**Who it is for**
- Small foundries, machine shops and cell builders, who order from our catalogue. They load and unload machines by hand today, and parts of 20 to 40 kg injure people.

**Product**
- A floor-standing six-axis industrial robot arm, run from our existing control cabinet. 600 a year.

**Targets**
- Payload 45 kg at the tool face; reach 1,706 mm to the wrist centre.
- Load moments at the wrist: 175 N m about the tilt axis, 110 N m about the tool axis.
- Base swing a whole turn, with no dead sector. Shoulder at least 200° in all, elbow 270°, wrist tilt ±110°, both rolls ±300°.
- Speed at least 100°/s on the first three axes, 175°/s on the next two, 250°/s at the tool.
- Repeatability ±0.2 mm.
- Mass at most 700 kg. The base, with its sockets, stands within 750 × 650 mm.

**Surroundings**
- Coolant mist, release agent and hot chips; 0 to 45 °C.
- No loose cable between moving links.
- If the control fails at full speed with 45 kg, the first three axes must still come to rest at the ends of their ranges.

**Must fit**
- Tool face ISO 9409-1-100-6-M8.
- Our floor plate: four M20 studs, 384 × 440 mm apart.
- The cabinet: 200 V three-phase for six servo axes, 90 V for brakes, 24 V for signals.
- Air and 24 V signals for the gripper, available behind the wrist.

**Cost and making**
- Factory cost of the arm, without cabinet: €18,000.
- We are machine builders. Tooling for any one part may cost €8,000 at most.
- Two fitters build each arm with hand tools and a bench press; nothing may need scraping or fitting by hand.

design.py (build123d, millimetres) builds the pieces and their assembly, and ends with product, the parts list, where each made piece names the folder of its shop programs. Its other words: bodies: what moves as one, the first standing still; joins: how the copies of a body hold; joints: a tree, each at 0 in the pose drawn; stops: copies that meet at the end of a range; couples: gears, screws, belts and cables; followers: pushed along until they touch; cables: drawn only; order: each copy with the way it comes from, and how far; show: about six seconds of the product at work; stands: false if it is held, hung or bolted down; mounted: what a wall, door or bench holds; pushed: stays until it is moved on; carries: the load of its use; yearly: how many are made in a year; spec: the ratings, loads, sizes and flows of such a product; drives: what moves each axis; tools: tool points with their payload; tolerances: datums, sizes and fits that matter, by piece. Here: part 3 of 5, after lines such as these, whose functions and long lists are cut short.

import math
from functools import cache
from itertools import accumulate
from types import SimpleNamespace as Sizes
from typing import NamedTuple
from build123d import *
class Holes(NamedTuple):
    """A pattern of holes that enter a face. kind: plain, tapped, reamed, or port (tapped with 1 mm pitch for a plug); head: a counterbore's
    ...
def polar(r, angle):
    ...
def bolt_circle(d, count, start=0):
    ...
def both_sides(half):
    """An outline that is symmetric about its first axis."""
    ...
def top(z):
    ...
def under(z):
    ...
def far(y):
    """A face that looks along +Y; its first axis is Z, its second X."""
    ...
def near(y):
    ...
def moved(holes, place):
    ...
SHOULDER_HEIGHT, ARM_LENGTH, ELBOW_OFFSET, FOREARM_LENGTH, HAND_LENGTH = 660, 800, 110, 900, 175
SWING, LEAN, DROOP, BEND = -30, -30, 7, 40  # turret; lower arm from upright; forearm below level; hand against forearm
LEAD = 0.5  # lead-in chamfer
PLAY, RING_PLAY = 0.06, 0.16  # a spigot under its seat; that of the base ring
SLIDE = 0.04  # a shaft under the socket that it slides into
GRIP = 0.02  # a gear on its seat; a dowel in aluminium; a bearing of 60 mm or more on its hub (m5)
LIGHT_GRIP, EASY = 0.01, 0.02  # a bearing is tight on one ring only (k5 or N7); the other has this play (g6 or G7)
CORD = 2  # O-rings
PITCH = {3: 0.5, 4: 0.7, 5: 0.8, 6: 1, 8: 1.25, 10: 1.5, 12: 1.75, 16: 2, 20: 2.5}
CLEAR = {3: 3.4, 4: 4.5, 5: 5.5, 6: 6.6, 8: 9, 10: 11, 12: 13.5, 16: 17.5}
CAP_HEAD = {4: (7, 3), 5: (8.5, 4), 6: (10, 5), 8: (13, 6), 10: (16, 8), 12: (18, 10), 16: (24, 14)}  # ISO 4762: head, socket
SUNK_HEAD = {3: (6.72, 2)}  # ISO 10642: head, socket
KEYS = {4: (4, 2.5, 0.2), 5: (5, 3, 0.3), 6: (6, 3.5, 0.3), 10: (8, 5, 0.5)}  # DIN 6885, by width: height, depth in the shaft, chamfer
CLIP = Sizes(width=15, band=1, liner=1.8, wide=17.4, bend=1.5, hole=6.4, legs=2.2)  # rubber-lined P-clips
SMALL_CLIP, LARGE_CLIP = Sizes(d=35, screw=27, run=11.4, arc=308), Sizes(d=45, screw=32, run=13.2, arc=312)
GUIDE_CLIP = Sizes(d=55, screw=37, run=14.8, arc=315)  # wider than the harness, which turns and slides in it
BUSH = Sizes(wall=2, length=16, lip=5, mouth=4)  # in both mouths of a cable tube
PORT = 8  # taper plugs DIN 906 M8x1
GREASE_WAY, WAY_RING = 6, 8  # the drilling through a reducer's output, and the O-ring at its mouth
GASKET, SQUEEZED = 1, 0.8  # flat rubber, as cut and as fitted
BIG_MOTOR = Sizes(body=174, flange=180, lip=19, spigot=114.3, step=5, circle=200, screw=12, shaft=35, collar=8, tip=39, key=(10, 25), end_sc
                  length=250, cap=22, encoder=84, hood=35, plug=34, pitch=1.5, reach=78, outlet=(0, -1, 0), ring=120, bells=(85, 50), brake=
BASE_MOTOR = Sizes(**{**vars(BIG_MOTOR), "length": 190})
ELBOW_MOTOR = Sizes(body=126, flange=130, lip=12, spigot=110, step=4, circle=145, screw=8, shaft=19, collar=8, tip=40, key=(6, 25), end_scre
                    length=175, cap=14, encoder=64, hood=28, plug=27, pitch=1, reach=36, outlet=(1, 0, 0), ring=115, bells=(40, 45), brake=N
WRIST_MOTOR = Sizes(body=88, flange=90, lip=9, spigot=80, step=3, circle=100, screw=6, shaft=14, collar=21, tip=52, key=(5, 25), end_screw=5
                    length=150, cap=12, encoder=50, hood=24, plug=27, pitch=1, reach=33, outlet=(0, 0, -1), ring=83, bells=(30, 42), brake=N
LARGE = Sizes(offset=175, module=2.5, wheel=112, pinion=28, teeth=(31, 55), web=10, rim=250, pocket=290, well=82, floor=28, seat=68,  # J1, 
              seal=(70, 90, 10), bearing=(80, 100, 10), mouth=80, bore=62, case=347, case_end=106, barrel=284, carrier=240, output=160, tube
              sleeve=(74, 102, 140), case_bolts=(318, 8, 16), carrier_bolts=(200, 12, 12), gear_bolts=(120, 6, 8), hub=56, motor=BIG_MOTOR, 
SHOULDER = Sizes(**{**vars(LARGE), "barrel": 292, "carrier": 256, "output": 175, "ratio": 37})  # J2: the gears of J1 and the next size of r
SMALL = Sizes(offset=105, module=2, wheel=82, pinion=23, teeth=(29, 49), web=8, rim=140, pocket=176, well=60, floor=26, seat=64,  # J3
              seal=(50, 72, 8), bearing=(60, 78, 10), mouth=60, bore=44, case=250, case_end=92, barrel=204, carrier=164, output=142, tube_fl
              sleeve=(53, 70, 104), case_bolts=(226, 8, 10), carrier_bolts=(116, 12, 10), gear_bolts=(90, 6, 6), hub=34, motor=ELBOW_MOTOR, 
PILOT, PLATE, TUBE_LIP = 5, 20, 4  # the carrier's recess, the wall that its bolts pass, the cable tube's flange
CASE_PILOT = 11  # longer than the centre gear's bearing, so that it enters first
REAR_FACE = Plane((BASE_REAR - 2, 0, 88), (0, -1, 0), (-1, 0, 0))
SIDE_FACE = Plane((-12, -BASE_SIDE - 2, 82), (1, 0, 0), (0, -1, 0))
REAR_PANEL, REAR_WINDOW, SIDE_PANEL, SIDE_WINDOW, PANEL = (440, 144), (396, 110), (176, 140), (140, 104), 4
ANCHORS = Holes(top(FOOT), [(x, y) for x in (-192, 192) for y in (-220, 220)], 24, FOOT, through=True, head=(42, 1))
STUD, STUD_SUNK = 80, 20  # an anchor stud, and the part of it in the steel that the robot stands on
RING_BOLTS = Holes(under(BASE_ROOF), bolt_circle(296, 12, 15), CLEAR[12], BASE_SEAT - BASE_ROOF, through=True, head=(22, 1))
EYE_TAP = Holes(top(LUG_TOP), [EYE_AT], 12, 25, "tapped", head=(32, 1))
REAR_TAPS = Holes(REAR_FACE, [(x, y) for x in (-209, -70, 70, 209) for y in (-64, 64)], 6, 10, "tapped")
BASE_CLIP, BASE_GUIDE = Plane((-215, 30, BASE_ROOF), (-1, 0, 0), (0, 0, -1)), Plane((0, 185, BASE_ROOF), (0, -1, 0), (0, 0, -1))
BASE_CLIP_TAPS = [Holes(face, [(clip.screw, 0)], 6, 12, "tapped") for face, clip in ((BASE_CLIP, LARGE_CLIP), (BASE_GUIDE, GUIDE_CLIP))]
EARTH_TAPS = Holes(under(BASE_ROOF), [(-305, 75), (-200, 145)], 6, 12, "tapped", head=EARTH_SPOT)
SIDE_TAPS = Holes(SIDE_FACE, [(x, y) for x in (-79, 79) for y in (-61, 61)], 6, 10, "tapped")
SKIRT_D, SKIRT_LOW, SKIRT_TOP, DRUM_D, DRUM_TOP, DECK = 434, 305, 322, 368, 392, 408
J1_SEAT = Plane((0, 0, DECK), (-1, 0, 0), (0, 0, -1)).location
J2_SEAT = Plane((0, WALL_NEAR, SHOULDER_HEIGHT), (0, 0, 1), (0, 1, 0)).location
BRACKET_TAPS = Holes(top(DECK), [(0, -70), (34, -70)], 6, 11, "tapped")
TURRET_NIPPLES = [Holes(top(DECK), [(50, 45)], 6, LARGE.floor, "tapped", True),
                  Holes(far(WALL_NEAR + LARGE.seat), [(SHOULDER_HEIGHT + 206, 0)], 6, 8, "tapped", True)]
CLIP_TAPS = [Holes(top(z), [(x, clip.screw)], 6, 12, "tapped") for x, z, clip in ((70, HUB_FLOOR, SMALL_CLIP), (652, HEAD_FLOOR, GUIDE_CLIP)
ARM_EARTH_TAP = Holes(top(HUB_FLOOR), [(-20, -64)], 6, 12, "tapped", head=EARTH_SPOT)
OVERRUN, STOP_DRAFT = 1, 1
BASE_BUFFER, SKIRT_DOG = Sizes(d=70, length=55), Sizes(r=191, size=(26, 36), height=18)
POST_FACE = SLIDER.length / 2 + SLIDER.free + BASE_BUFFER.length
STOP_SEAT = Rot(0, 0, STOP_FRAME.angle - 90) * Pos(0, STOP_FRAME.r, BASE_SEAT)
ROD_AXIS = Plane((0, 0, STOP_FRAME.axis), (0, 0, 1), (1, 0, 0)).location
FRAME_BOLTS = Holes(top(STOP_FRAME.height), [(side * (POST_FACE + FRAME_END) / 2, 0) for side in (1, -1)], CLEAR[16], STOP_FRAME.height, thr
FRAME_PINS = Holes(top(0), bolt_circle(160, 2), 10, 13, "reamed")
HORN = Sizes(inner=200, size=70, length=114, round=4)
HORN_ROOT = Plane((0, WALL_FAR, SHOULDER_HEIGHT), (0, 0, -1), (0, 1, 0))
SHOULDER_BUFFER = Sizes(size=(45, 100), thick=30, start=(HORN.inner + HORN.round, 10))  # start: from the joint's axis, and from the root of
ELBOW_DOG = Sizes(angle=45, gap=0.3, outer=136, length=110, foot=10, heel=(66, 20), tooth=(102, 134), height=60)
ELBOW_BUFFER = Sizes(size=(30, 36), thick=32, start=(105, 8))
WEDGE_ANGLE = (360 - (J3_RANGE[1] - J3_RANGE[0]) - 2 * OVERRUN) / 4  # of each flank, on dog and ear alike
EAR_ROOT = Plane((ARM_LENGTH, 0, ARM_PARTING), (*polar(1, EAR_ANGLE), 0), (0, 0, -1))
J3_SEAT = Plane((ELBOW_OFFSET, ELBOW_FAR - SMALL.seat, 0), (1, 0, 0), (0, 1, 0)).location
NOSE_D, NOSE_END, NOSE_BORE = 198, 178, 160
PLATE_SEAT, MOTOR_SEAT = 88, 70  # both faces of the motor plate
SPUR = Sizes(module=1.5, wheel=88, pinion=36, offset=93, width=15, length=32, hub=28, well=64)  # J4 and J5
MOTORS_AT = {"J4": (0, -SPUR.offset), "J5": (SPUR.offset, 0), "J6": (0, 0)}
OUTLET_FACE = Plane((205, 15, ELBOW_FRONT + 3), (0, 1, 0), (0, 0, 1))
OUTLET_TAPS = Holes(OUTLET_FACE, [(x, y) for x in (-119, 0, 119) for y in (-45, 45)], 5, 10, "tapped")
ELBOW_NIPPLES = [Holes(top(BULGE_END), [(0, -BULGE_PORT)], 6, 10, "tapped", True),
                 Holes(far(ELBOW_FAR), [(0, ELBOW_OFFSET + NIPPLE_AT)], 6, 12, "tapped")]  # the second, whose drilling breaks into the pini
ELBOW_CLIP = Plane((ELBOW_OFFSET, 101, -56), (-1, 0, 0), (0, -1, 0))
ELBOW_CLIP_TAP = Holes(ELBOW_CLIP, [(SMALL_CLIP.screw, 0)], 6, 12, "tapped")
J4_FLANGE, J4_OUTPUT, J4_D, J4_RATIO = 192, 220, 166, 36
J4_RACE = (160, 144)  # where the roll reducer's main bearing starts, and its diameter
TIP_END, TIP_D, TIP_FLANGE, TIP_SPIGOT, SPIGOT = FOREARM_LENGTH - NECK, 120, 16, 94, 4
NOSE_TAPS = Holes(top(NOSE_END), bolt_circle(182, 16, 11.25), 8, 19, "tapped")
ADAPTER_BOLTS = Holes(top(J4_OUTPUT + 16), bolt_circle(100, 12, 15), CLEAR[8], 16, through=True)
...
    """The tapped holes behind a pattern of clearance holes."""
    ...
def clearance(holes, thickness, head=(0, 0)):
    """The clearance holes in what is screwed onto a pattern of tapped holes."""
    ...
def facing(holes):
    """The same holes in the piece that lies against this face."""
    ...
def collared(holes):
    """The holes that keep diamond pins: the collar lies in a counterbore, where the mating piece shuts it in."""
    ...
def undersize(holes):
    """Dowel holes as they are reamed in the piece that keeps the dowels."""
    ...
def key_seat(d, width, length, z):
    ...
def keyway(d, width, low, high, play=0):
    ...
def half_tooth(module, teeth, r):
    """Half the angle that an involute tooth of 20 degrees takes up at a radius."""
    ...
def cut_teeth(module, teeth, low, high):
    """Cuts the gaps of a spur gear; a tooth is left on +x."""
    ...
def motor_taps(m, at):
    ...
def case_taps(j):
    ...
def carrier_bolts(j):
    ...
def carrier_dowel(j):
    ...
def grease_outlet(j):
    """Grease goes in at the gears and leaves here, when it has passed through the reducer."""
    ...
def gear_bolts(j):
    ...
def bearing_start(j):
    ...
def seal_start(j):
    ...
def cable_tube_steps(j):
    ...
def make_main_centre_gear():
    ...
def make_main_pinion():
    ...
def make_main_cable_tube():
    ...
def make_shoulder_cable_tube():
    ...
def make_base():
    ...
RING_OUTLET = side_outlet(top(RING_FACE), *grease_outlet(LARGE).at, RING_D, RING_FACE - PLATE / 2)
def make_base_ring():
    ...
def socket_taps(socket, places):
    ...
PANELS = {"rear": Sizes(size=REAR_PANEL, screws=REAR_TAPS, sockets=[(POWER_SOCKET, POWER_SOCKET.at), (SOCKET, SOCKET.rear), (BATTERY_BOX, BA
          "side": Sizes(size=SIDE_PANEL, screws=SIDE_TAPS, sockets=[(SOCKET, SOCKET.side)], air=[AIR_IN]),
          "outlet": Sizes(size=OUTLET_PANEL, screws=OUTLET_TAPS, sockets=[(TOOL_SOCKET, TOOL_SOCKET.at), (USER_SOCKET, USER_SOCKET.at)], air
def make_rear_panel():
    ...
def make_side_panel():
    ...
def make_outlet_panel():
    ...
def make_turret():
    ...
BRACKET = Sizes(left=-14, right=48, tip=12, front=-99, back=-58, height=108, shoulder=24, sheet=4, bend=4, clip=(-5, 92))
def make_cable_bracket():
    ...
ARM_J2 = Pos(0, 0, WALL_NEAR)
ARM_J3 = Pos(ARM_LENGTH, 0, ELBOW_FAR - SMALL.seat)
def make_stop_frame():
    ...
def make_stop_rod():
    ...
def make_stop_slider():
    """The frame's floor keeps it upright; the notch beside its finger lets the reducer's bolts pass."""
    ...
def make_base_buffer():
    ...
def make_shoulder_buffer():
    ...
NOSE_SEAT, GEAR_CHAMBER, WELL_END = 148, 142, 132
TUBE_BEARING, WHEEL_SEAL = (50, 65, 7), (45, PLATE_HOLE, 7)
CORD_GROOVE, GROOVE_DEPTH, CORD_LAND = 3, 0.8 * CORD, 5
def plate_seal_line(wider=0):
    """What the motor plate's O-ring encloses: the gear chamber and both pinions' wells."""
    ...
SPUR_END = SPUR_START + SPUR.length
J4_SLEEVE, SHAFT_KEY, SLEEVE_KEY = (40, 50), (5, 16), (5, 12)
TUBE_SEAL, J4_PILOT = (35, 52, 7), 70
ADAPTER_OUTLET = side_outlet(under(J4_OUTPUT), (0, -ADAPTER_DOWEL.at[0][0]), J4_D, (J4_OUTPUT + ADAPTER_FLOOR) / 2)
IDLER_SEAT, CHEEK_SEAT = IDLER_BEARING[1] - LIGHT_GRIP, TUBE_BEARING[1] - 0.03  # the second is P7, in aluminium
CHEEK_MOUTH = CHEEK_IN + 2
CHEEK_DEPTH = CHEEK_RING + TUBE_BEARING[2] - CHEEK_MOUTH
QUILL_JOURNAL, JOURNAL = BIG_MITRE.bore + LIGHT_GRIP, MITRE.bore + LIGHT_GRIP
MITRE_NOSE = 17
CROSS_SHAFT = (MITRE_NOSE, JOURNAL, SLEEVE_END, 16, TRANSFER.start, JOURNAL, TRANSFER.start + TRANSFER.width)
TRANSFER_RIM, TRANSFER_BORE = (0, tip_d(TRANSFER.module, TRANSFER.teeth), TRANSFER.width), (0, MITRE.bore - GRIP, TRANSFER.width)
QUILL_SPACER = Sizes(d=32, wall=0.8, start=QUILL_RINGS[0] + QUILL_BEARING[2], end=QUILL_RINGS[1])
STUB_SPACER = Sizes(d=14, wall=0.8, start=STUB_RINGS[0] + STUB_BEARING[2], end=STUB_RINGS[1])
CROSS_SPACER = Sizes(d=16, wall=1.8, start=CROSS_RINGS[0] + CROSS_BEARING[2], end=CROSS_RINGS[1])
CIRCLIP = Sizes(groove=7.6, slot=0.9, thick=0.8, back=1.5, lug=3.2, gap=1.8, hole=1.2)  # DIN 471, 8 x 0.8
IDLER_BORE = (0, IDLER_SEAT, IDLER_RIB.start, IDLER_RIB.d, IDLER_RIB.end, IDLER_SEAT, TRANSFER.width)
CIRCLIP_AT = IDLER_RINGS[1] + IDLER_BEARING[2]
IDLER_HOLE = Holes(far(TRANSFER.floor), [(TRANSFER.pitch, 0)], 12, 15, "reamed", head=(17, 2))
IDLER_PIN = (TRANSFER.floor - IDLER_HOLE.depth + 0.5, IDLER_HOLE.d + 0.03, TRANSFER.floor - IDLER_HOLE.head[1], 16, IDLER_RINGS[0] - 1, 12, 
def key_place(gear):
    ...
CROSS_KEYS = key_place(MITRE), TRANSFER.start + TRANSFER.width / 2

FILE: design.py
def make_cross_shaft():
    with BuildPart() as shaft:
        lathe(CROSS_SHAFT)
        for z in CROSS_KEYS:
            key_seat(MITRE.bore, *MITRE.key, z)
    return shaft.part


def ring_spacer(s):
    with BuildPart() as spacer:
        turned(band(s.d - 2 * s.wall, s.d, s.start, s.end))
    return spacer.part


def make_quill_spacer():
    return ring_spacer(QUILL_SPACER)


def make_stub_spacer():
    return ring_spacer(STUB_SPACER)


def make_cross_spacer():
    return ring_spacer(CROSS_SPACER)


def make_transfer_gear():
    with BuildPart() as gear:
        lathe(TRANSFER_RIM, TRANSFER_BORE)
        keyway(MITRE.bore, MITRE.key[0], 0, TRANSFER.width)
        cut_teeth(TRANSFER.module, TRANSFER.teeth, 0, TRANSFER.width)
    return gear.part


def make_idler_gear():
    with BuildPart() as gear:
        lathe(TRANSFER_RIM, IDLER_BORE)
        cut_teeth(TRANSFER.module, TRANSFER.teeth, 0, TRANSFER.width)
    return gear.part


def make_idler_pin():
    with BuildPart() as pin:
        lathe(IDLER_PIN)
        turned(band(CIRCLIP.groove, IDLER_HOLE.d, CIRCLIP_AT, CIRCLIP_AT + CIRCLIP.slot), mode=Mode.SUBTRACT)
    return pin.part


SIDE_PLATE = near(SIDE_SEAT).location
LAST_SHAFT = Pos(0, 0, 2 * TRANSFER.pitch)
BRIDGE_HOLES = [moved(holes, SIDE_PLATE) for holes in (tapped(BRIDGE_BOLTS, 8, 17), facing(BRIDGE_DOWELS._replace(d=BRIDGE_DOWELS.d + EASY)))]  # the dowels slip in
COLLAR_ROOM, MITRE_FLOOR = 56, 12


def make_tilting_body():
    with BuildPart() as body:
        add(hand_skin())
        with BuildSketch(far(CHEEK_OUT)):
            with Locations((TRANSFER.pitch, 0)):
                SlotCenterToCenter(2 * TRANSFER.pitch, TRANSFER.room)
        extrude(amount=TRANSFER.floor - CHEEK_OUT, mode=Mode.SUBTRACT)
        turned(band(0, TRANSFER.room - 1, CHEEK_IN, CHEEK_OUT), Rot(-90, 0, 0), Mode.SUBTRACT)
        turned(band(0, TUBE_BEARING[1] + 6, CHEEK_IN - 1, CHEEK_MOUTH), Rot(-90, 0, 0), Mode.SUBTRACT)
        recess(CHEEK_SEAT, CHEEK_DEPTH, near(CHEEK_MOUTH))
        recess(COLLAR_ROOM, TRANSFER.floor - BARREL_END, Plane(LAST_SHAFT * far(TRANSFER.floor).location))
        recess(SLEEVE_D, BARREL_END - MITRE_FLOOR, Plane(LAST_SHAFT * far(BARREL_END).location))
        recess(J6_PILOT, SPIGOT, top(J6_SEAT))
        turned(band(0, MITRE_ROOM[0], J6_SEAT - MITRE_ROOM[1], J6_SEAT), mode=Mode.SUBTRACT)
        drill(IDLER_HOLE, *BRIDGE_HOLES, J6_TAPS, collared(J6_DOWEL), LID_SCREWS, *WRIST_PORTS, J6_INLET, *ZERO_MARKS["Tilting body"])
    return body.part


SIDE_PLUG = Holes(top(SIDE_THICK), [(0, 0)], 10, SIDE_THICK + J5_OUTPUT - SIDE_SEAT, "tapped", True, (17, 4))


def make_side_plate():
    with BuildPart() as plate:
        add(side_plate_skin())
        recess(J5_PILOT, SIDE_SEAT - J5_OUTPUT, under(0))
        drill(SIDE_BOLTS, BRIDGE_BOLTS, SIDE_PLUG, collared(SIDE_DOWEL), undersize(BRIDGE_DOWELS))
    return plate.part


def gear_cover_blank():
    with BuildSketch() as blank:
        add(outline([(min(z, J6_SEAT - 3), x, *(radius or [6])) for z, x, *radius in CHEEK]))
        with Locations(*LID_SCREWS.at):
            Circle(CLEAR[LID_SCREWS.d] / 2, mode=Mode.SUBTRACT)
    return blank.sketch


def make_gear_cover():
    with BuildPart() as cover:
        extrude(gear_cover_blank(), GEAR_LID)
    return cover.part


def make_cover_gasket():
    with BuildPart() as gasket:
        extrude(gear_cover_blank(), GASKET)
        with BuildSketch():
            with Locations((TRANSFER.pitch, 0)):
                SlotCenterToCenter(2 * TRANSFER.pitch, TRANSFER.room)
        extrude(amount=GASKET, mode=Mode.SUBTRACT)
    return gasket.part


FLANGE_HUB, FLANGE_PILOT = 92, (40, 3)
TOOL_FLANGE = (J6_OUTPUT, FLANGE_HUB, FLANGE_BACK, FLANGE_D, HAND_LENGTH)


def make_tool_flange():
    with BuildPart() as flange:
        lathe(TOOL_FLANGE)
        recess(*FLANGE_RECESS, top(HAND_LENGTH))
        recess(*FLANGE_PILOT, under(J6_OUTPUT))
        drill(TOOL_TAPS, TOOL_PIN, FLANGE_HOLE, FLANGE_BOLTS, collared(FLANGE_DOWEL), *ZERO_MARKS["Tool flange"])
    return flange.part


# ================================================================ bought: standard parts
def hexagon(flats):
    return bolt_circle(flats / math.cos(math.pi / 6), 6)


def octagon(flats, radius=0):
    return [(*p, radius) for p in bolt_circle(flats / math.cos(math.pi / 8), 8, 22.5)]


@cache
def cap_screw(d, length):
    head, socket = CAP_HEAD[d]
    with BuildPart() as screw:
        turned([(0, -length), (d / 2 - 0.6, -length), (d / 2, 0.6 - length), (d / 2, 0), (head / 2, 0), (head / 2, 0.9 * d), (0.45 * head, d), (0, d)])
        prism(hexagon(socket), top(d), -0.55 * d, mode=Mode.SUBTRACT)
    return screw.part


def countersunk_screw(d, length):
    """z = 0 is the top of its head."""
    head, socket = SUNK_HEAD[d]
    with BuildPart() as screw:
        turned([(0, -length), (d / 2 - PITCH[d], -length), (d / 2, PITCH[d] - length), (d / 2, (d - head) / 2), (head / 2, 0), (0, 0)])
        prism(hexagon(socket), top(0), -0.4 * d, mode=Mode.SUBTRACT)
    return screw.part


def make_retaining_screw():
    with BuildPart() as screw:
        turned([(0, -8), (1.5, -8), (2, -7.5), (2, 0), (4.7, 0), (4.7, 0.8), (3.7, 0.8), (2.4, 2.2, 2), (0, 2.2)])
        prism(hexagon(2.5), top(2.2), -1.5, mode=Mode.SUBTRACT)
    return screw.part


def make_idler_circlip():
    c, inner = CIRCLIP, CIRCLIP.groove / 2
    with BuildPart() as ring:
        with BuildSketch():
            with Locations((0, 0.2 * c.back)):
                Circle(inner + 0.8 * c.back)
            Rectangle(c.gap + 4 * c.hole, inner + c.lug + 1, align=(Align.CENTER, Align.MAX))
            Circle(inner + c.lug, mode=Mode.INTERSECT)
            Circle(inner, mode=Mode.SUBTRACT)
            Rectangle(c.gap, inner + c.lug + 1, align=(Align.CENTER, Align.MAX), mode=Mode.SUBTRACT)
            with Locations([(side * (c.gap / 2 + c.hole), -inner - c.lug / 2) for side in (1, -1)]):
                Circle(c.hole / 2, mode=Mode.SUBTRACT)
        extrude(amount=c.thick)
    return ring.part

def tube_bush(j):
    """It stands on a cable tube's end, with its sleeve toward -z."""
    outer, inner = j.bore / 2, j.bore / 2 - BUSH.wall
    with BuildPart() as bush:
        turned([(outer - 1, -BUSH.length), (outer - LEAD, -BUSH.length), (outer, 1 - BUSH.length), (outer, 0), (j.seal[0] / 2, 0), (j.seal[0] / 2, BUSH.lip),
                (inner, BUSH.lip, BUSH.mouth), (inner, 5 - BUSH.length)])
    return bush.part


@cache
def dowel(d, length):
    with BuildPart() as pin:
        turned([(0, 0), *stepped((0, d, length), lead=d / 10), (0, length)])
    return pin.part


def diamond_pin(p):
    """A locating pin: shank and collar lie below z = 0; the head bears on two lands, and is relieved toward +x and -x."""
    half, lead, low, high = p.length / 2, p.d / 10, -PIN_COLLAR.sunk, PIN_COLLAR.thick - PIN_COLLAR.sunk
    shank, collar, head = (p.d + GRIP) / 2, (p.d + PIN_COLLAR.wider) / 2, (p.d - p.play) / 2
    relief = both_sides([(p.land / 2 + p.d / 2 * math.tan(math.radians(30)), 0), (p.land / 2, math.sqrt(p.d ** 2 - p.land ** 2) / 2), (p.d, p.d)])
    with BuildPart() as pin:
        turned([(0, -half), (shank - lead, -half), (shank, lead - half), (shank, low), (collar, low), (collar, high), (head, high), (head, half - lead), (head - lead, half), (0, half)])
        for side in (1, -1):
            prism([(side * x, y) for x, y in relief], top(high), half - high, mode=Mode.SUBTRACT)
    return pin.part


def threaded_rod(d, length):
    with BuildPart() as rod:
        lathe((-length, d, 0))
    return rod.part


@cache
def washer(inner, outer, thickness):
    with BuildPart() as ring:
        turned(band(inner, outer, 0, thickness))
    return ring.part


@cache
def parallel_key(width, length):
    with BuildPart() as key:
        with BuildSketch():
            SlotOverall(length, width)
        extrude(amount=KEYS[width][0])
        chamfer(key.edges().filter_by(Plane.XY), KEYS[width][2])
    return key.part


def clip_height(clip):
    """From the face that a P-clip is screwed to, to the middle of its bundle."""
    return clip.d / 2 + CLIP.liner + CLIP.band


def clip_band(clip):
    middle, upper, end = clip_height(clip), CLIP.legs - CLIP.band / 2, clip.screw + CLIP.width / 2
    loop, bend = middle - CLIP.band / 2, CLIP.bend + CLIP.band / 2
    fall = math.degrees(math.asin((middle - upper - bend) / (loop + bend)))
    knee = polar(loop + bend, fall)[0]
    with BuildPart() as strap:
        with BuildLine(Plane.XZ) as path:
            Line((end, CLIP.band / 2), (0, CLIP.band / 2))
            CenterArc((0, middle), loop, -90, -270 - fall)
            CenterArc((knee, upper + bend), bend, 180 - fall, 90 + fall)
            Line((knee, upper), (end, upper))
        with BuildSketch(Plane((end, 0, CLIP.band / 2), (0, 1, 0), (-1, 0, 0))):
            Rectangle(CLIP.width, CLIP.band)
        sweep(path=path.line)
        turned(band(0, CLIP.hole, -1, 5), Pos(clip.screw, 0), Mode.SUBTRACT)
        fillet(strap.edges().filter_by(Axis.Z).group_by(Axis.X)[-1], 0.4 * CLIP.width)
    return strap.part


def clip_liner(clip):
    with BuildPart() as liner:
        with BuildSketch(Plane.YZ) as channel:
            with Locations((0, (CLIP.band + CLIP.liner - 0.8) / 2)):
                Rectangle(CLIP.wide, CLIP.band + CLIP.liner + 0.8)
            with Locations((0, CLIP.band / 2)):
                Rectangle(CLIP.width + 0.1, CLIP.band + 0.1, mode=Mode.SUBTRACT)
            with Locations((0, -0.5)):
                Rectangle(CLIP.width - 4, 1.2, mode=Mode.SUBTRACT)
        extrude(amount=clip.run)
        revolve(channel.sketch, Axis((0, 0, clip_height(clip)), (0, 1, 0)), clip.arc)
        split(bisect_by=Plane.XY)
    return liner.part


def inner_ring(d, outer, width):
    """A bearing's inner ring."""
    with BuildPart() as ring:
        turned(band(d, d + 0.32 * (outer - d), 0, width))
        turned(band(d, d + 0.65 * (outer - d), 0.3 * width, 0.7 * width))
    return ring.part


@cache
def outer_ring(d, outer, width):
    with BuildPart() as ring:
        turned(band(d + 0.32 * (outer - d) + 0.1, outer, 0, width))
        turned(band(d, d + 0.65 * (outer - d) + 0.4, 0.3 * width - EASY, 0.7 * width + EASY), mode=Mode.SUBTRACT)
    return ring.part


@cache
def lip_seal(d, outer, width, oversize=0):
    r, room = d / 2, (outer + oversize - d) / 2
    with BuildPart() as seal:
        turned([(r + a * room, b * width) for a, b in [(0.2, 0), (1, 0), (1, 1), (0.75, 1), (0.75, 0.3), (0.35, 0.3), (0.35, 0.95), (0.2, 0.95), (0, 0.75), (0, 0.65), (0.2, 0.3)]])
    return seal.part


@cache
def o_ring(d):
    with BuildPart() as ring:
        Torus((d + CORD) / 2, CORD / 2)
    return ring.part


def make_plate_o_ring():
    """A round ring, as it lies in the motor plate's groove."""
    line = plate_seal_line().outer_wire()
    with BuildPart() as ring:
        with BuildSketch(Plane(line @ 0, z_dir=line % 0)):
            Circle(CORD / 2)
        sweep(path=line)
    return ring.part


def ring_groove(d, z, way, place=Location()):
    turned(band(d - 0.7, d + 2 * CORD + 0.7, z, z + way * GROOVE_DEPTH), place, Mode.SUBTRACT)


def make_eye_bolt():
    with BuildPart() as bolt:
        turned([(0, -20.5), (5, -20.5), (6, -19.5), (6, 0), (15, 0), (15, 4.5), (3.4, 10), (0, 10)])
        with Locations(Location((0, 0, 26), (90, 0, 0))):
            Torus(21, 6)
    return bolt.part


def make_grease_nipple():
    with BuildPart() as nipple:
        turned([(0, -5.5), (2.4, -5.5), (3, -4.9), (3, 3), (2.45, 4.4), (2.45, 5.8), (3.25, 6.8), (3.25, 7.9), (1.6, 10.5), (0, 10.5)])
        prism([p[::-1] for p in hexagon(7)], top(0), 3)
        turned(band(0, 2.5, -5.5, 3), mode=Mode.SUBTRACT)
    return nipple.part


def make_grease_plug():
    with BuildPart() as plug:
        lathe((-8, 10, 0, 14, 3))
        prism(hexagon(5), top(3), -5, mode=Mode.SUBTRACT)
    return plug.part


def headless(d, length, socket):
    """A set screw or a taper plug."""
    with BuildPart() as screw:
        turned([(0, -length), (0.39 * d, -length), (d / 2, 0.12 * d - length), (d / 2, 0), (0, 0)])
        prism(hexagon(socket), top(0), -0.4 * length, mode=Mode.SUBTRACT)
    return screw.part


TERMINAL = Sizes(ring=12, hole=6.4, sheet=1, barrel=7.2, start=10.5, end=16.5, washer=(6.4, 11, 0.7))


def make_earth_terminal():
    t = TERMINAL
    with BuildPart() as terminal:
        with BuildSketch():
            Circle(t.ring / 2)
            Rectangle(t.start + 0.6, 0.85 * t.barrel, align=(Align.MIN, Align.CENTER))
            Circle(t.hole / 2, mode=Mode.SUBTRACT)
        extrude(amount=t.sheet)
        turned(band(t.barrel - 2 * t.sheet, t.barrel - 0.2, t.start, t.end), Pos(0, 0, t.barrel / 2) * Rot(0, 90, 0))
    return terminal.part


def make_lock_nut():
    with BuildPart() as body:
        add(nut(6, 10, 5.2))
        turned([(3, 5.2), (4.7, 5.2), (4, 7), (3, 7)])
    return body.part


def nut(d, flats, height):
    face, corner, fall = 0.48 * flats, 0.6 * flats, 0.07 * flats
    with BuildPart() as body:
        prism(hexagon(flats), top(0), height)
        turned([(d / 2, 0), (face, 0), (corner, fall), (corner, height - fall), (face, height), (d / 2, height)], mode=Mode.INTERSECT)
    return body.part


def make_air_fitting():
    with BuildPart() as fitting:
        lathe((-AIR_STEM, 12, 3 - AIR_STEM, AIR_THREAD, 20, 12, 23))
        prism(hexagon(17), top(0), 5)
        bore((-AIR_STEM, 8, 1, 6, 6, 8, 23))
    return fitting.part


def socket_flange(socket):
    prism(oblong(*socket.flange, 3), top(0), PANEL)
    drill(clearance(socket_taps(socket, [(0, 0)])._replace(face=top(0)), PANEL))


def rectangular_socket(s):
    (wide, tall), face = s.cut, s.height - 4
    across, end, lever = wide / 2 - 4, tall / 2 - 7, tall / 2 + 2
    with BuildPart() as socket:
        socket_flange(s)
        prism(oblong(wide - 1, tall - 1, 3), top(0), -s.depth)
        prism(oblong(wide + 5, tall + 6, 5), top(0), s.height)
        prism(oblong(wide - 1, tall, 3), top(s.height), -16, mode=Mode.SUBTRACT)
        prism([(-across, -end), (across, -end), (across, end - 6), (across - 6, end), (-across, end)], top(0), face)  # the keyed insert
        with BuildSketch(top(face)):
            for y, pitch, columns, rows, cavity in s.contacts:
                with Locations((0, y)), GridLocations(pitch, pitch, columns, rows):
                    Circle(cavity / 2)
        extrude(amount=-6, mode=Mode.SUBTRACT)
        for side in (1, -1):  # locking levers
            prism([(side * (lever + y), *rest) for y, *rest in [(0, 10), (9, 14, 3), (9, 36, 3), (3, 36), (3, 22), (0, 22)]], Plane.YZ.offset(-10), 20)
    return socket.part


def round_socket(s):
    with BuildPart() as socket:
        socket_flange(s)
        lathe((-s.depth, s.cut - 1, 0, s.d - 4, s.height / 2, s.d, s.height))
        if s.box:
            prism(oblong(*s.box[:2], 4), top(0), s.box[2])
        recess(s.d - 8, 8, top(s.height))
        prism(oblong(4, 2, 0, (s.d / 2 - 5, 0)), top(s.height - 8), 7)  # its key
    return socket.part


def make_battery_box():
    b = BATTERY_BOX
    with BuildPart() as box:
        socket_flange(b)
        prism(oblong(b.cut[0] - 1, b.cut[1] - 1, 8), top(-b.depth), b.depth + b.height)
        prism(oblong(30, 4, 1), top(b.height), -3, mode=Mode.SUBTRACT)
    return box.part


# ================================================================ bought: servo motors with brake and encoder
def power_port(m):
    """The socket on the motor's side: z points out of it."""
    return Plane((m.body / 2, 0, m.plug - m.length - 6), (0, 0, -1), (1, 0, 0)).location


def brake_port(m):
    return Plane((m.body / 2, 0, -m.brake.at), (0, 0, -1), (1, 0, 0)).location


def motor_sockets(m):
    """Each socket on the housing, with the sizes of its plug. The large motors have one for the brake."""
    return [(power_port(m), m), *([(brake_port(m), m.brake)] if m.brake else [])]


def encoder_port(m):
    back, side = -m.length - m.cap, m.encoder * 0.3
    middle = Vector(m.body / 2 - 12, 0, back - m.hood / 2)
    return Plane(middle + Vector(m.outlet[0] * 12, m.outlet[1] * side, m.outlet[2] * m.hood / 2), z_dir=m.outlet).location


def motor_housing(m):
    with BuildPart() as housing:
        prism(oblong(m.flange, m.flange, m.screw), top(0), -m.lip)
        prism(octagon(m.body, 3), top(-m.lip), m.lip - m.length)
        lathe((-1, m.spigot - SLIDE, m.step))
        for z in (-m.bells[0], m.bells[1] - m.length):  # the seams between stator and end bells
            extrude(outline(octagon(m.body + 2), top(z)) - outline(octagon(m.body - 1.6, 3), top(z)), 1, mode=Mode.SUBTRACT)
        for place, p in motor_sockets(m):
            prism(oblong(p.plug + 6, p.plug + 6, 3), Plane(place), 2)
            turned([(0, -2), (p.plug / 2 + 1, -2), (p.plug / 2 + 1, 3), (p.plug / 2 - 2, 3), (p.plug / 2 - 2, 11), (0, 11)], place)
        turned([(0, -m.length), (0.44 * m.body, -m.length), (0.44 * m.body, -m.lip - 6), (m.shaft / 2 + 3.03, -m.lip - 6), (m.shaft / 2 + 3.03, m.step), (0, m.step)], mode=Mode.SUBTRACT)
        ring_groove(m.ring, 0, -1)
        drill(clearance(motor_taps(m, (0, 0)), m.lip))
    return housing.part


def motor_stator(m):
    with BuildPart() as stator:
        low, high = -0.72 * m.length, -m.lip - 10
        turned([(0.26 * m.body, low, 3), (0.4 * m.body, low, 3), (0.4 * m.body, low + 14), (0.44 * m.body, low + 14), (0.44 * m.body, high - 14), (0.4 * m.body, high - 14),
                (0.4 * m.body, high, 3), (0.26 * m.body, high, 3)])
    return stator.part


def motor_key_at(m):
    return (m.collar + m.tip) / 2


def shaft_tap(m):
    return Holes(top(m.tip), [(0, 0)], m.end_screw, m.end_screw + 10, "tapped")


def motor_rotor(m):
    with BuildPart() as rotor:
        lathe((-m.length - m.cap - 8, m.shaft, 14 - 0.72 * m.length, 0.52 * m.body - 1.5, -m.lip - 24, m.shaft + 14, -m.lip - 6.1, m.shaft + 6, m.collar, m.shaft, m.tip))
        key_seat(m.shaft, *m.key, motor_key_at(m))
        drill(shaft_tap(m))
    return rotor.part


def motor_brake(m):
    with BuildPart() as brake:
        lathe((-m.length, 0.88 * m.body, -0.86 * m.length, 0.7 * m.body, -0.82 * m.length, 0.78 * m.body, -0.78 * m.length), (-m.length, m.shaft + 0.06, -0.78 * m.length))
    return brake.part


def motor_encoder(m):
    end = -m.length - m.cap - m.hood + 8
    with BuildPart() as encoder:
        lathe((end, m.encoder - 10, end + 1.6, m.encoder - 22, -m.length))
        turned(band(0, m.shaft + 1, -m.length - m.cap - 9, -m.length), mode=Mode.SUBTRACT)
    return encoder.part


def motor_cap(m):
    back = -m.length - m.cap
    with BuildPart() as cap:
        prism(octagon(m.body, 3), top(-m.length), -m.cap)
        chamfer(cap.edges().group_by(Axis.Z)[0], 2)
        prism(octagon(m.encoder, 3), top(back), -m.hood)
        chamfer(cap.edges().group_by(Axis.Z)[0], 2)
        prism(oblong(m.encoder + 6, m.encoder + 6, 0.2 * m.encoder), top(back), -0.3 * m.hood)
        prism(oblong(24, 0.6 * m.encoder, 2, (m.body / 2 - 12, 0)), top(back + 3), -m.hood - 3)  # the hood of the encoder's socket, and the duct that leads to it
        prism(oblong((m.body - m.encoder) / 2, 0.36 * m.encoder, 0, ((m.body + m.encoder) / 4 - 3, 0)), top(back), -0.6 * m.hood)
        for at in bolt_circle(1.16 * m.encoder, 4, 45):
            turned(band(0, m.encoder / 11, back - 0.42 * m.hood, back), Pos(*at))
        for at in bolt_circle(0.97 * m.body, 4, -22.5):
            turned(band(0, m.body / 20, back - 1, back + 5), Pos(*at), Mode.SUBTRACT)
        turned(band(0, m.encoder - 8, back - m.hood + 4, -m.length), mode=Mode.SUBTRACT)
        turned(band(0, 12, -9, 0), encoder_port(m), Mode.SUBTRACT)
    return cap.part


def plug_end(m):
    """Where the lead leaves a power plug, in the plug's coordinates."""
    return Vector(1.7 * m.plug, 0, m.reach)


@cache
def power_plug(d, reach):
    bend = 0.55 * d
    with BuildPart() as plug:
        lathe((3, d + 4, min(0.9 * d, reach - bend - 3), d - 2, reach - bend))
        with BuildSketch(top(reach - bend)):
            Circle(d / 2 - 2)
        revolve(axis=Axis((bend, 0, reach - bend), (0, 1, 0)), revolution_arc=90)
        turned([(0, bend), *stepped((bend, d - 2, 1.1 * d, d + 2, 1.45 * d, 0.65 * d, 1.7 * d)), (0, 1.7 * d)], Pos(0, 0, reach) * Rot(0, 90, 0))
        turned(band(0, d - 4, 3, 12), mode=Mode.SUBTRACT)
    return plug.part


ENCODER_PLUG = 26


def make_encoder_plug():
    with BuildPart() as plug:
        lathe((-7, 12, 0, 15, 10, 12, 20, 9, ENCODER_PLUG))
    return plug.part


# ================================================================ bought: reducers, each as case, output and input
def race(start, d):
    return start + 0.1, d + 6, start + 10, d - PLAY


def raceway(start, d):
    return start, d + 7, start + 10.1, d


def grease_way(r, start, end):
    turned(band(0, GREASE_WAY, start, end), Pos(0, r), Mode.SUBTRACT)
    ring_groove(WAY_RING, end, -1, Pos(0, r))


def case_ring(j):
    return j.pocket + 3


def tube_ring(j):
    return j.tube_flange - 12


def main_case(j):
    with BuildPart() as case:
        lathe((j.seat - CASE_PILOT, j.pocket - PLAY, j.seat, j.case, j.case_end, j.barrel, j.output - 10), (j.seat - CASE_PILOT, j.carrier_bolts[0] + 10, *raceway(j.seat + 8, j.carrier), j.output - 10))
        ring_groove(case_ring(j), j.seat, 1)
        drill(clearance(case_taps(j), j.case_end - j.seat))
    return case.part


def carrier_taps(j):
    return tapped(carrier_bolts(j), j.carrier_bolts[2], 24)


def main_carrier(j):
    with BuildPart() as carrier:
        lathe((*race(j.seat + 8, j.carrier), j.output), (j.seat + 8.1, j.sleeve[1] + PLAY, j.output - 14, j.sleeve[0], j.output - TUBE_LIP, j.tube_flange, j.output))
        ring_groove(tube_ring(j), j.output - TUBE_LIP, -1)
        grease_way(j.carrier_bolts[0] / 2, j.seat, j.output)
        drill(carrier_taps(j), carrier_dowel(j))
    return carrier.part


def input_taps(j):
    return tapped(gear_bolts(j), j.gear_bolts[2], 13)


def main_input(j):
    face = j.teeth[1]
    with BuildPart() as sleeve:
        lathe((face - 2.5, j.sleeve[0] + 14 - SLIDE, face, j.sleeve[2], j.seat + 8, j.sleeve[1], j.output - 14.1), (face - 2.5, j.sleeve[0], j.output - 14.1))
        drill(input_taps(j))
    return sleeve.part


WRIST_RINGS = Sizes(roll=164, bend=114, flange=90, adapter=76, side=16)
ROLL_TAPS, ROLL_WAY = tapped(ADAPTER_BOLTS, 8, 17), ADAPTER_DOWEL.at[0][0]
ROLL_MOUTH = 56  # the output's bore leaves the end of the input sleeve bare: it stands on a tube while the wheel is pressed on
ROLL_INLETS = Holes(under(NOSE_SEAT + 2), bolt_circle(86, 4, 45), 2 * GREASE_WAY, J4_RACE[0] - NOSE_SEAT - 4, through=True)


def make_roll_reducer_case():
    with BuildPart() as case:
        lathe((NOSE_SEAT + 2, NOSE_BORE - PLAY, NOSE_END, NOSE_D, J4_FLANGE), (NOSE_SEAT + 2, 60 + PLAY, J4_RACE[0] - 3, 2 * ROLL_WAY + 10, *raceway(*J4_RACE), J4_FLANGE))
        ring_groove(WRIST_RINGS.roll, NOSE_END, 1)
        drill(clearance(NOSE_TAPS, J4_FLANGE - NOSE_END), ROLL_INLETS)
    return case.part


def make_roll_reducer_output():
    with BuildPart() as output:
        lathe((*race(*J4_RACE), J4_FLANGE + 0.5, J4_D, J4_OUTPUT, J4_PILOT - PLAY, J4_OUTPUT + 3), (J4_RACE[0] + 0.1, 60 + PLAY, 210, ROLL_MOUTH, J4_OUTPUT + 3))
        ring_groove(WRIST_RINGS.adapter, J4_OUTPUT, -1)
        grease_way(ROLL_WAY, J4_RACE[0], J4_OUTPUT)
        drill(ROLL_TAPS, ADAPTER_DOWEL)
    return output.part


def make_roll_reducer_input():
    start = SPUR_END - SPUR.width
    with BuildPart() as sleeve:
        lathe((start, J4_SLEEVE[1] + GRIP, SPUR_END, 60, 209.9), (start, J4_SLEEVE[0], 209.9))
        key_seat(J4_SLEEVE[1], *SLEEVE_KEY, start + SPUR.width / 2)
    return sleeve.part


BEND_AXIS = near(0).location  # the bend reducer's z runs toward the side plate
BEND_BOLTS = moved(clearance(J5_TAPS, DISC_FACE - J5_END, (11, 10)), BEND_AXIS.inverse())
BEND_TAPS = Holes(top(-J5_OUTPUT), SIDE_BOLTS.at, 8, 20, "tapped")


def make_bend_reducer_case():
    start = 1 - DISC_FACE - SPIGOT
    with BuildPart() as case:
        lathe((start, J5_SPIGOT - PLAY, -DISC_FACE, J5_D, -J5_END), (start, 64, BIG_MITRE_SEAT + 1, 36 + PLAY, *raceway(60, J5_PILOT), -J5_END))
        ring_groove(WRIST_RINGS.bend, -DISC_FACE, 1)
        drill(BEND_BOLTS, moved(facing(J5_DOWEL), BEND_AXIS.inverse()))
    return case.part


def make_bend_reducer_output():
    with BuildPart() as output:
        lathe((*race(60, J5_PILOT), -J5_OUTPUT), (60.1, 36 + PLAY, 85, 8, -J5_OUTPUT))
        ring_groove(WRIST_RINGS.side, -J5_OUTPUT, -1)
        drill(BEND_TAPS, facing(SIDE_DOWEL)._replace(face=top(-J5_OUTPUT)))
    return output.part


def make_bend_reducer_input():
    with BuildPart() as shaft:
        lathe((29, QUILL_JOURNAL, BIG_MITRE_SEAT, 36, 84.9))
        key_seat(BIG_MITRE.bore, *BIG_MITRE.key, key_place(BIG_MITRE))
    return shaft.part


FLANGE_TAPS = tapped(FLANGE_BOLTS, 6, 14)
J6_BOLTS = clearance(J6_TAPS, J6_END - J6_SEAT, (11, 7))  # their heads are sunk, 19 behind the tool face
J6_PORT = Holes(top(J6_OUTPUT + 2.5), [(0, 0)], PORT, 12.5, "port", True)


def make_flange_reducer_case():
    with BuildPart() as case:
        lathe((J6_SEAT - 3, J6_PILOT - PLAY, J6_SEAT, J6_D, J6_END), (J6_SEAT - 3, 20 + PLAY, *raceway(130, FLANGE_HUB), J6_END))
        ring_groove(WRIST_RINGS.flange, J6_SEAT, 1)
        drill(J6_BOLTS, facing(J6_DOWEL))
        for x, y in J6_BOLTS.at:  # the counterbores are open to the rim
            prism(oblong(12, 9, 0, (6, 0)), Plane((x, y, J6_END), (x, y, 0)), -J6_BOLTS.head[1], mode=Mode.SUBTRACT)
    return case.part


def make_flange_reducer_output():
    with BuildPart() as output:
        lathe((*race(130, FLANGE_HUB), J6_OUTPUT, FLANGE_PILOT[0] - SLIDE, J6_OUTPUT + 2.5))
        recess(20 + PLAY, 20, under(130.1))
        drill(FLANGE_TAPS, facing(FLANGE_DOWEL), J6_PORT)
    return output.part


def make_flange_reducer_input():
    apex = 2 * TRANSFER.pitch
    with BuildPart() as shaft:
        lathe((apex + MITRE_NOSE, JOURNAL, apex + MITRE_SEAT, 20, 150))
        key_seat(MITRE.bore, *MITRE.key, apex + key_place(MITRE))
    return shaft.part


def mitre_gear(g):
    """A stock straight mitre gear: the cones' apex is the origin, the hub lies toward +z, a tooth stands on +x."""
    cone = g.module * g.teeth / math.sqrt(2)
    toe, teeth = 1 - g.face / cone, g.teeth * math.sqrt(2)

    def on_cone(height, scale=1):
        return (cone + height) * scale / math.sqrt(2), (cone - height) * scale / math.sqrt(2)

    flank = [polar(r, 180 / teeth - half_tooth(g.module, teeth, r)) for r in [cone + h * g.module for h in (-1.25, -0.6, 0, 0.6, 1.3)]]
    sections = [Face(Wire.make_polygon([(on_cone(r - cone, s)[0], y * s, on_cone(r - cone, s)[1]) for r, y in both_sides(flank)])) for s in (toe - 0.08, 1.08)]
    gap = Solid.make_loft([s.outer_wire() for s in sections], True)
    front, heel = on_cone(-1.6 * g.module, toe), on_cone(-2.2 * g.module)
    with BuildPart() as gear:
        turned([((g.bore - GRIP) / 2, front[1]), front, on_cone(g.module, toe), on_cone(g.module), heel, (g.hub / 2, heel[1]), (g.hub / 2, g.back - 1), (g.land / 2, g.back - 1),
                (g.land / 2, g.back), ((g.bore - GRIP) / 2, g.back)])
        add([Rot(0, 0, 360 * (k + 0.5) / g.teeth) * gap for k in range(g.teeth)], mode=Mode.SUBTRACT)
        keyway(g.bore, g.key[0], 0, g.back)
    return gear.part


# ================================================================ places
MAIN_SEATS, ELBOW_SEAT = [TURRET * J1_SEAT, TURRET * J2_SEAT], ELBOW * J3_SEAT
MAIN_OUTPUTS, ELBOW_OUTPUT = [RING * J1_SEAT, ARM * ARM_J2], ARM * ARM_J3
MAIN_MOTORS = [seat * Pos(LARGE.offset, 0, 0) * Rot(0, 0, -90) for seat in MAIN_SEATS]
MAIN_ROTORS = [seat * Pos(LARGE.offset, 0, 0) * Rot(0, 0, 180 + 180 / LARGE.pinion) for seat in MAIN_SEATS]
J3_MOTOR = ELBOW_SEAT * Pos(SMALL.offset, 0, 0) * Rot(0, 0, 90)
J3_ROTOR = ELBOW_SEAT * Pos(SMALL.offset, 0, 0) * Rot(0, 0, 180 + 180 / SMALL.pinion)
WRIST_MOTORS = [ELBOW * Pos(*at, MOTOR_SEAT) * Rot(0, 0, turn) for at, turn in zip(MOTORS_AT.values(), (180, -90, 180))]
WRIST_ROTORS = [ELBOW * Pos(*at, MOTOR_SEAT) * Rot(0, 0, 180 / SPUR.pinion * any(at)) for at in MOTORS_AT.values()]
WRIST_PINIONS = [WRIST_ROTORS[0] * Pos(0, 0, WRIST_MOTOR.collar), WRIST_ROTORS[1] * under(WRIST_MOTOR.collar + SPUR.length).location]
MOTORS = [(BASE_MOTOR, MAIN_MOTORS[0]), (BIG_MOTOR, MAIN_MOTORS[1]), (ELBOW_MOTOR, J3_MOTOR), *[(WRIST_MOTOR, place) for place in WRIST_MOTORS]]
POWER_PLUGS = [place * power_port(m) * Rot(0, 0, turn) for (m, place), turn in zip(MOTORS, (-90, -90, 180, 0, 0, 0))]
ENCODER_PLUGS = [place * encoder_port(m) for m, place in MOTORS]
BRAKE_PLUGS = [place * brake_port(m) * Rot(0, 0, -90) for m, place in MOTORS[:2]]
OUTPUTS = list(zip((LARGE, SHOULDER, SMALL), [*MAIN_OUTPUTS, ELBOW_OUTPUT]))
TUBE_MOUTHS = [place * end.location for j, place in OUTPUTS for end in (under(cable_tube_steps(j)[0][0]), top(j.output))]
REARWARD = WRIST * under(0).location
BEND_INPUT = WRIST * BEND_AXIS * Rot(0, 0, 180 / BIG_MITRE.teeth)
CROSS_TURN = (180 / MITRE.teeth - BEND) % (360 / MITRE.teeth)  # brings the teeth of the J6 train into mesh
SLEEVES = [WRIST * far(0).location, HAND * LAST_SHAFT * far(0).location]
CROSS_SHAFTS = [HAND * shift * far(0).location * Rot(0, 0, CROSS_TURN) for shift in (Location(), LAST_SHAFT)]
IDLER = HAND * Pos(0, 0, TRANSFER.pitch) * far(0).location * Rot(0, 0, 180 / TRANSFER.teeth - CROSS_TURN)
FLANGE_INPUT = HAND * Rot(0, 0, 180 / MITRE.teeth - CROSS_TURN)
REAR, SIDE, OUTLET = BASE * REAR_FACE.location, BASE * SIDE_FACE.location, ELBOW * OUTLET_FACE.location
CLIP_BOLT = TURRET * Plane((BRACKET.clip[0], BRACKET.front + BRACKET.sheet, DECK + BRACKET.clip[1]), (-1, 0, 0), (0, 1, 0)).location
BRACKET_CLIP = CLIP_BOLT * Rot(0, 0, -15) * Pos(-LARGE_CLIP.screw, 0)
ARM_CLIPS = [ARM * taps.face.location * Pos(taps.at[0][0], 0) * Rot(0, 0, 90) for taps in CLIP_TAPS]
SMALL_CLIPS = [ARM_CLIPS[0], ELBOW * ELBOW_CLIP.location]
LARGE_CLIPS = [BRACKET_CLIP, BASE * BASE_CLIP.location]
GUIDE_CLIPS = [ARM_CLIPS[1], BASE * BASE_GUIDE.location]
AIR_FITTINGS = [SIDE * Pos(*AIR_IN, PANEL), OUTLET * Pos(*AIR_OUT, PANEL)]


def along(places, *heights):
    return [place * Pos(0, 0, z) for place in places for z in heights]


def seats(places, holes, lift=0):
    """Where the screws or pins of a hole pattern bear, so far above its face."""
    return [place * holes.face.location * Pos(*at, lift - holes.head[1]) for place in places for at in holes.at]


def clocking(place, holes, centre=(0, 0)):
    """Where a diamond pin stands: in the last hole of a pattern, relieved toward what centres the joint."""
    x, y = holes.at[-1]
    return seats([place], holes)[-1] * Rot(0, 0, math.degrees(math.atan2(y - centre[1], x - centre[0])))


def keyed(places, d, width, *heights):
    return [place * Plane((d / 2 - KEYS[width][1], 0, z), (0, 0, 1), (1, 0, 0)).location for place in places for z in heights]


def on_panel(place, points):
    return [place * Pos(*at, PANEL) for at in points]


def on_flanks(root, half, angle, buffer):
    """Where two buffers lie on the drafted flanks of a cast tooth; each flank is turned by an angle, and lies half beside the joint's axis."""
    x, y = [start + size / 2 for start, size in zip(buffer.start, buffer.size)]
    return [root * Rot(0, 0, side * angle) * Pos(0, side * half) * Rot(side * (STOP_DRAFT - 90), 0, 0) * Pos(x, -side * y) for side in (1, -1)]


NIPPLES = [s for place, ports in ((TURRET, TURRET_NIPPLES), (ELBOW, ELBOW_NIPPLES)) for holes in ports for s in seats([place], holes)]
PORTS = [s for place, holes in [(RING, RING_OUTLET[-1]), *[(place, grease_outlet(j)) for j, place in OUTPUTS[1:]], (ELBOW, ADAPTER_OUTLET[-1]), *[(HAND, port) for port in (*WRIST_PORTS, J6_PORT)]]
         for s in seats([place], holes)]
GREASE_WAYS = [*[place * Pos(0, j.carrier_bolts[0] / 2, j.output) for j, place in OUTPUTS], ELBOW * Pos(0, ROLL_WAY, J4_OUTPUT)]
EARTHS = [seat * Rot(0, 0, turn) for seat, turn in zip(seats([BASE], EARTH_TAPS) + seats([ARM], ARM_EARTH_TAP), (90, -90, 0))]
LARGE_MITRES, SMALL_MITRES = [REARWARD, BEND_INPUT], [REARWARD, *CROSS_SHAFTS, FLANGE_INPUT * LAST_SHAFT]
SET_SCREW = ELBOW * COUPLING_TAP.face.location * Pos(0, 0, COUPLING_TAP.d - COUPLING_TAP.depth)
BASE_STOP, ELBOW_STOP = BASE * STOP_SEAT, ELBOW_SEAT * Pos(0, 0, SMALL.case_end) * Rot(0, 0, ELBOW_DOG.angle)
SHOULDER_BUFFERS = on_flanks(TURRET * HORN_ROOT.location, HORN.size / 2, 0, SHOULDER_BUFFER)

ELBOW_BUFFERS = on_flanks(ARM * EAR_ROOT.location, -ELBOW_BUFFER.thick / 2, WEDGE_ANGLE, ELBOW_BUFFER)


def copies(piece, places):
    return [place * piece for place in places]


if __name__ == "__main__":
    assembly = Compound(children=[
        BASE * make_base(),  # Base-1
        *copies(threaded_rod(20, STUD), [Pos(*at, STUD) for at in ANCHORS.at]),  # Anchor stud
        *copies(washer(21, 37, 3), seats([BASE], ANCHORS)),  # Anchor washer
        *copies(nut(20, 30, 18), seats([BASE], ANCHORS, 3)),  # Anchor nut
        *copies(make_eye_bolt(), seats([BASE], EYE_TAP)),  # Eye bolt
        RING * make_base_ring(),  # Base ring-1
        *copies(cap_screw(12, 45), seats([BASE], RING_BOLTS)),  # Ring bolt
        BASE_STOP * make_stop_frame(),  # Stop frame-1
        BASE_STOP * ROD_AXIS * make_stop_rod(),  # Stop rod-1
        BASE_STOP * make_stop_slider(),  # Stop slider-1
        *copies(make_base_buffer(), along([BASE_STOP * ROD_AXIS], -POST_FACE, POST_FACE - BASE_BUFFER.length)),  # Base buffer
        *copies(cap_screw(16, 120), seats([BASE_STOP], FRAME_BOLTS)),  # Stop frame bolt
        REAR * make_rear_panel(),  # Rear panel-1
        SIDE * make_side_panel(),  # Side panel-1
        OUTLET * make_outlet_panel(),  # Outlet panel-1
        *copies(cap_screw(6, 12), seats([BASE], REAR_TAPS, PANEL) + seats([BASE], SIDE_TAPS, PANEL)),  # Panel screw
        *copies(cap_screw(5, 12), seats([ELBOW], OUTLET_TAPS, PANEL)),  # Outlet screw
        *copies(rectangular_socket(POWER_SOCKET), on_panel(REAR, POWER_SOCKET.at)),  # Power socket
        *copies(rectangular_socket(SOCKET), on_panel(REAR, SOCKET.rear) + on_panel(SIDE, SOCKET.side)),  # Base socket
        *copies(make_battery_box(), on_panel(REAR, BATTERY_BOX.at)),  # Battery box
        *copies(round_socket(TOOL_SOCKET), on_panel(OUTLET, TOOL_SOCKET.at)),  # Tool socket
        *copies(round_socket(USER_SOCKET), on_panel(OUTLET, USER_SOCKET.at)),  # User socket
        *copies(cap_screw(4, 8), [seat for place, p in zip((REAR, SIDE, OUTLET), PANELS.values()) for s in p.sockets for seat in seats([place], socket_taps(*s), PANEL)]),  # Socket screw
        *copies(make_air_fitting(), AIR_FITTINGS),  # Air fitting
        *copies(nut(AIR_THREAD, 17, 2.5), [place * under(-PANEL).location for place in AIR_FITTINGS]),  # Air fitting nut
        *copies(make_earth_terminal(), EARTHS),  # Earth terminal
        *copies(washer(*TERMINAL.washer), along(EARTHS, TERMINAL.sheet)),  # Earth washer
        *copies(cap_screw(6, 10), along(EARTHS, TERMINAL.sheet + TERMINAL.washer[2])),  # Earth screw

        TURRET * make_turret(),  # Turret-1
        *copies(make_shoulder_buffer(), SHOULDER_BUFFERS),  # Shoulder buffer
        TURRET * Pos(0, 0, DECK) * make_cable_bracket(),  # Cable bracket-1
        *copies(cap_screw(6, 12), seats([TURRET], BRACKET_TAPS, BRACKET.sheet)),  # Bracket screw
        *copies(clip_band(LARGE_CLIP), LARGE_CLIPS),  # Large clip band
        *copies(clip_liner(LARGE_CLIP), LARGE_CLIPS),  # Large clip liner
        *copies(clip_band(SMALL_CLIP), SMALL_CLIPS),  # Small clip band
        *copies(clip_liner(SMALL_CLIP), SMALL_CLIPS),  # Small clip liner
        *copies(clip_band(GUIDE_CLIP), GUIDE_CLIPS),  # Guide clip band
        *copies(clip_liner(GUIDE_CLIP), GUIDE_CLIPS),  # Guide clip liner
        *copies(cap_screw(6, 12), [s for place, patterns in ((ARM, CLIP_TAPS), (ELBOW, [ELBOW_CLIP_TAP]), (BASE, BASE_CLIP_TAPS)) for taps in patterns for s in seats([place], taps, CLIP.legs)]),  # Clip screw
        *copies(cap_screw(6, 16), along([CLIP_BOLT], CLIP.legs)),  # Clip bolt
        CLIP_BOLT * under(-BRACKET.sheet).location * make_lock_nut(),  # Clip nut-1
        MAIN_SEATS[0] * main_case(LARGE),  # Main reducer case-1
        MAIN_OUTPUTS[0] * main_carrier(LARGE),  # Main reducer output-1
        MAIN_SEATS[0] * main_input(LARGE),  # Main reducer input-1
        MAIN_SEATS[1] * main_case(SHOULDER),  # Shoulder reducer case-1
        MAIN_OUTPUTS[1] * main_carrier(SHOULDER),  # Shoulder reducer output-1
        MAIN_SEATS[1] * main_input(SHOULDER),  # Shoulder reducer input-1
        *copies(o_ring(case_ring(LARGE)), along(MAIN_SEATS, LARGE.seat + GROOVE_DEPTH / 2)),  # Main reducer O-ring
        *copies(cap_screw(16, 65), seats(MAIN_SEATS, case_taps(LARGE), LARGE.case_end - LARGE.seat)),  # Main case bolt
        *copies(cap_screw(12, 40), [s for j, place in OUTPUTS[:2] for s in seats([place], carrier_bolts(j))]),  # Main output bolt
        *copies(dowel(10, 24), seats([BASE], BASE_DOWEL, -12) + seats([BASE_STOP], FRAME_PINS, -12)[:1]),  # Large dowel
        *copies(diamond_pin(LARGE_DIAMOND), [clocking(place, facing(carrier_dowel(j))) for j, place in OUTPUTS] + [clocking(BASE_STOP, FRAME_PINS)]),  # Large diamond pin
        *copies(make_main_centre_gear(), MAIN_SEATS),  # Main centre gear
        *copies(cap_screw(8, 20), seats(MAIN_SEATS, gear_bolts(LARGE))),  # Main gear bolt
        *copies(outer_ring(*LARGE.bearing), along(MAIN_SEATS, bearing_start(LARGE))),  # Main gear bearing outer
        *copies(inner_ring(*LARGE.bearing), along(MAIN_SEATS, bearing_start(LARGE))),  # Main gear bearing inner
        *copies(lip_seal(*LARGE.seal), along(MAIN_SEATS, seal_start(LARGE))),  # Main tube seal
        MAIN_OUTPUTS[0] * make_main_cable_tube(),  # Main cable tube-1
        MAIN_OUTPUTS[1] * make_shoulder_cable_tube(),  # Shoulder cable tube-1
        *copies(tube_bush(LARGE), TUBE_MOUTHS[:4]),  # Main tube bush
        *copies(o_ring(tube_ring(LARGE)), [place * Pos(0, 0, j.output - TUBE_LIP - GROOVE_DEPTH / 2) for j, place in OUTPUTS[:2]]),  # Main tube O-ring
        *copies(o_ring(WAY_RING), along(GREASE_WAYS, -GROOVE_DEPTH / 2)),  # Grease way O-ring
        *copies(make_main_pinion(), MAIN_ROTORS),  # Main pinion
        *copies(parallel_key(*BIG_MOTOR.key), keyed(MAIN_ROTORS, BIG_MOTOR.shaft, BIG_MOTOR.key[0], motor_key_at(BIG_MOTOR))),  # Main pinion key
        *copies(washer(10.5, *BIG_MOTOR.washer), along(MAIN_ROTORS, BIG_MOTOR.tip + 1)),  # Main pinion washer
        *copies(cap_screw(10, 20), along(MAIN_ROTORS, BIG_MOTOR.tip + 1 + BIG_MOTOR.washer[1])),  # Main pinion screw
        MAIN_MOTORS[0] * motor_housing(BASE_MOTOR),  # Base motor housing-1
        MAIN_MOTORS[0] * motor_stator(BASE_MOTOR),  # Base motor stator-1
        MAIN_ROTORS[0] * motor_rotor(BASE_MOTOR),  # Base motor rotor-1
        MAIN_MOTORS[0] * motor_brake(BASE_MOTOR),  # Base motor brake-1
        MAIN_MOTORS[0] * motor_encoder(BASE_MOTOR),  # Base motor encoder-1
        MAIN_MOTORS[0] * motor_cap(BASE_MOTOR),  # Base motor cap-1
        MAIN_MOTORS[1] * motor_housing(BIG_MOTOR),  # Shoulder motor housing-1
        MAIN_MOTORS[1] * motor_stator(BIG_MOTOR),  # Shoulder motor stator-1
        MAIN_ROTORS[1] * motor_rotor(BIG_MOTOR),  # Shoulder motor rotor-1
        MAIN_MOTORS[1] * motor_brake(BIG_MOTOR),  # Shoulder motor brake-1
        MAIN_MOTORS[1] * motor_encoder(BIG_MOTOR),  # Shoulder motor encoder-1
        MAIN_MOTORS[1] * motor_cap(BIG_MOTOR),  # Shoulder motor cap-1
        *copies(o_ring(BIG_MOTOR.ring), along(MAIN_MOTORS, -GROOVE_DEPTH / 2)),  # Main motor O-ring
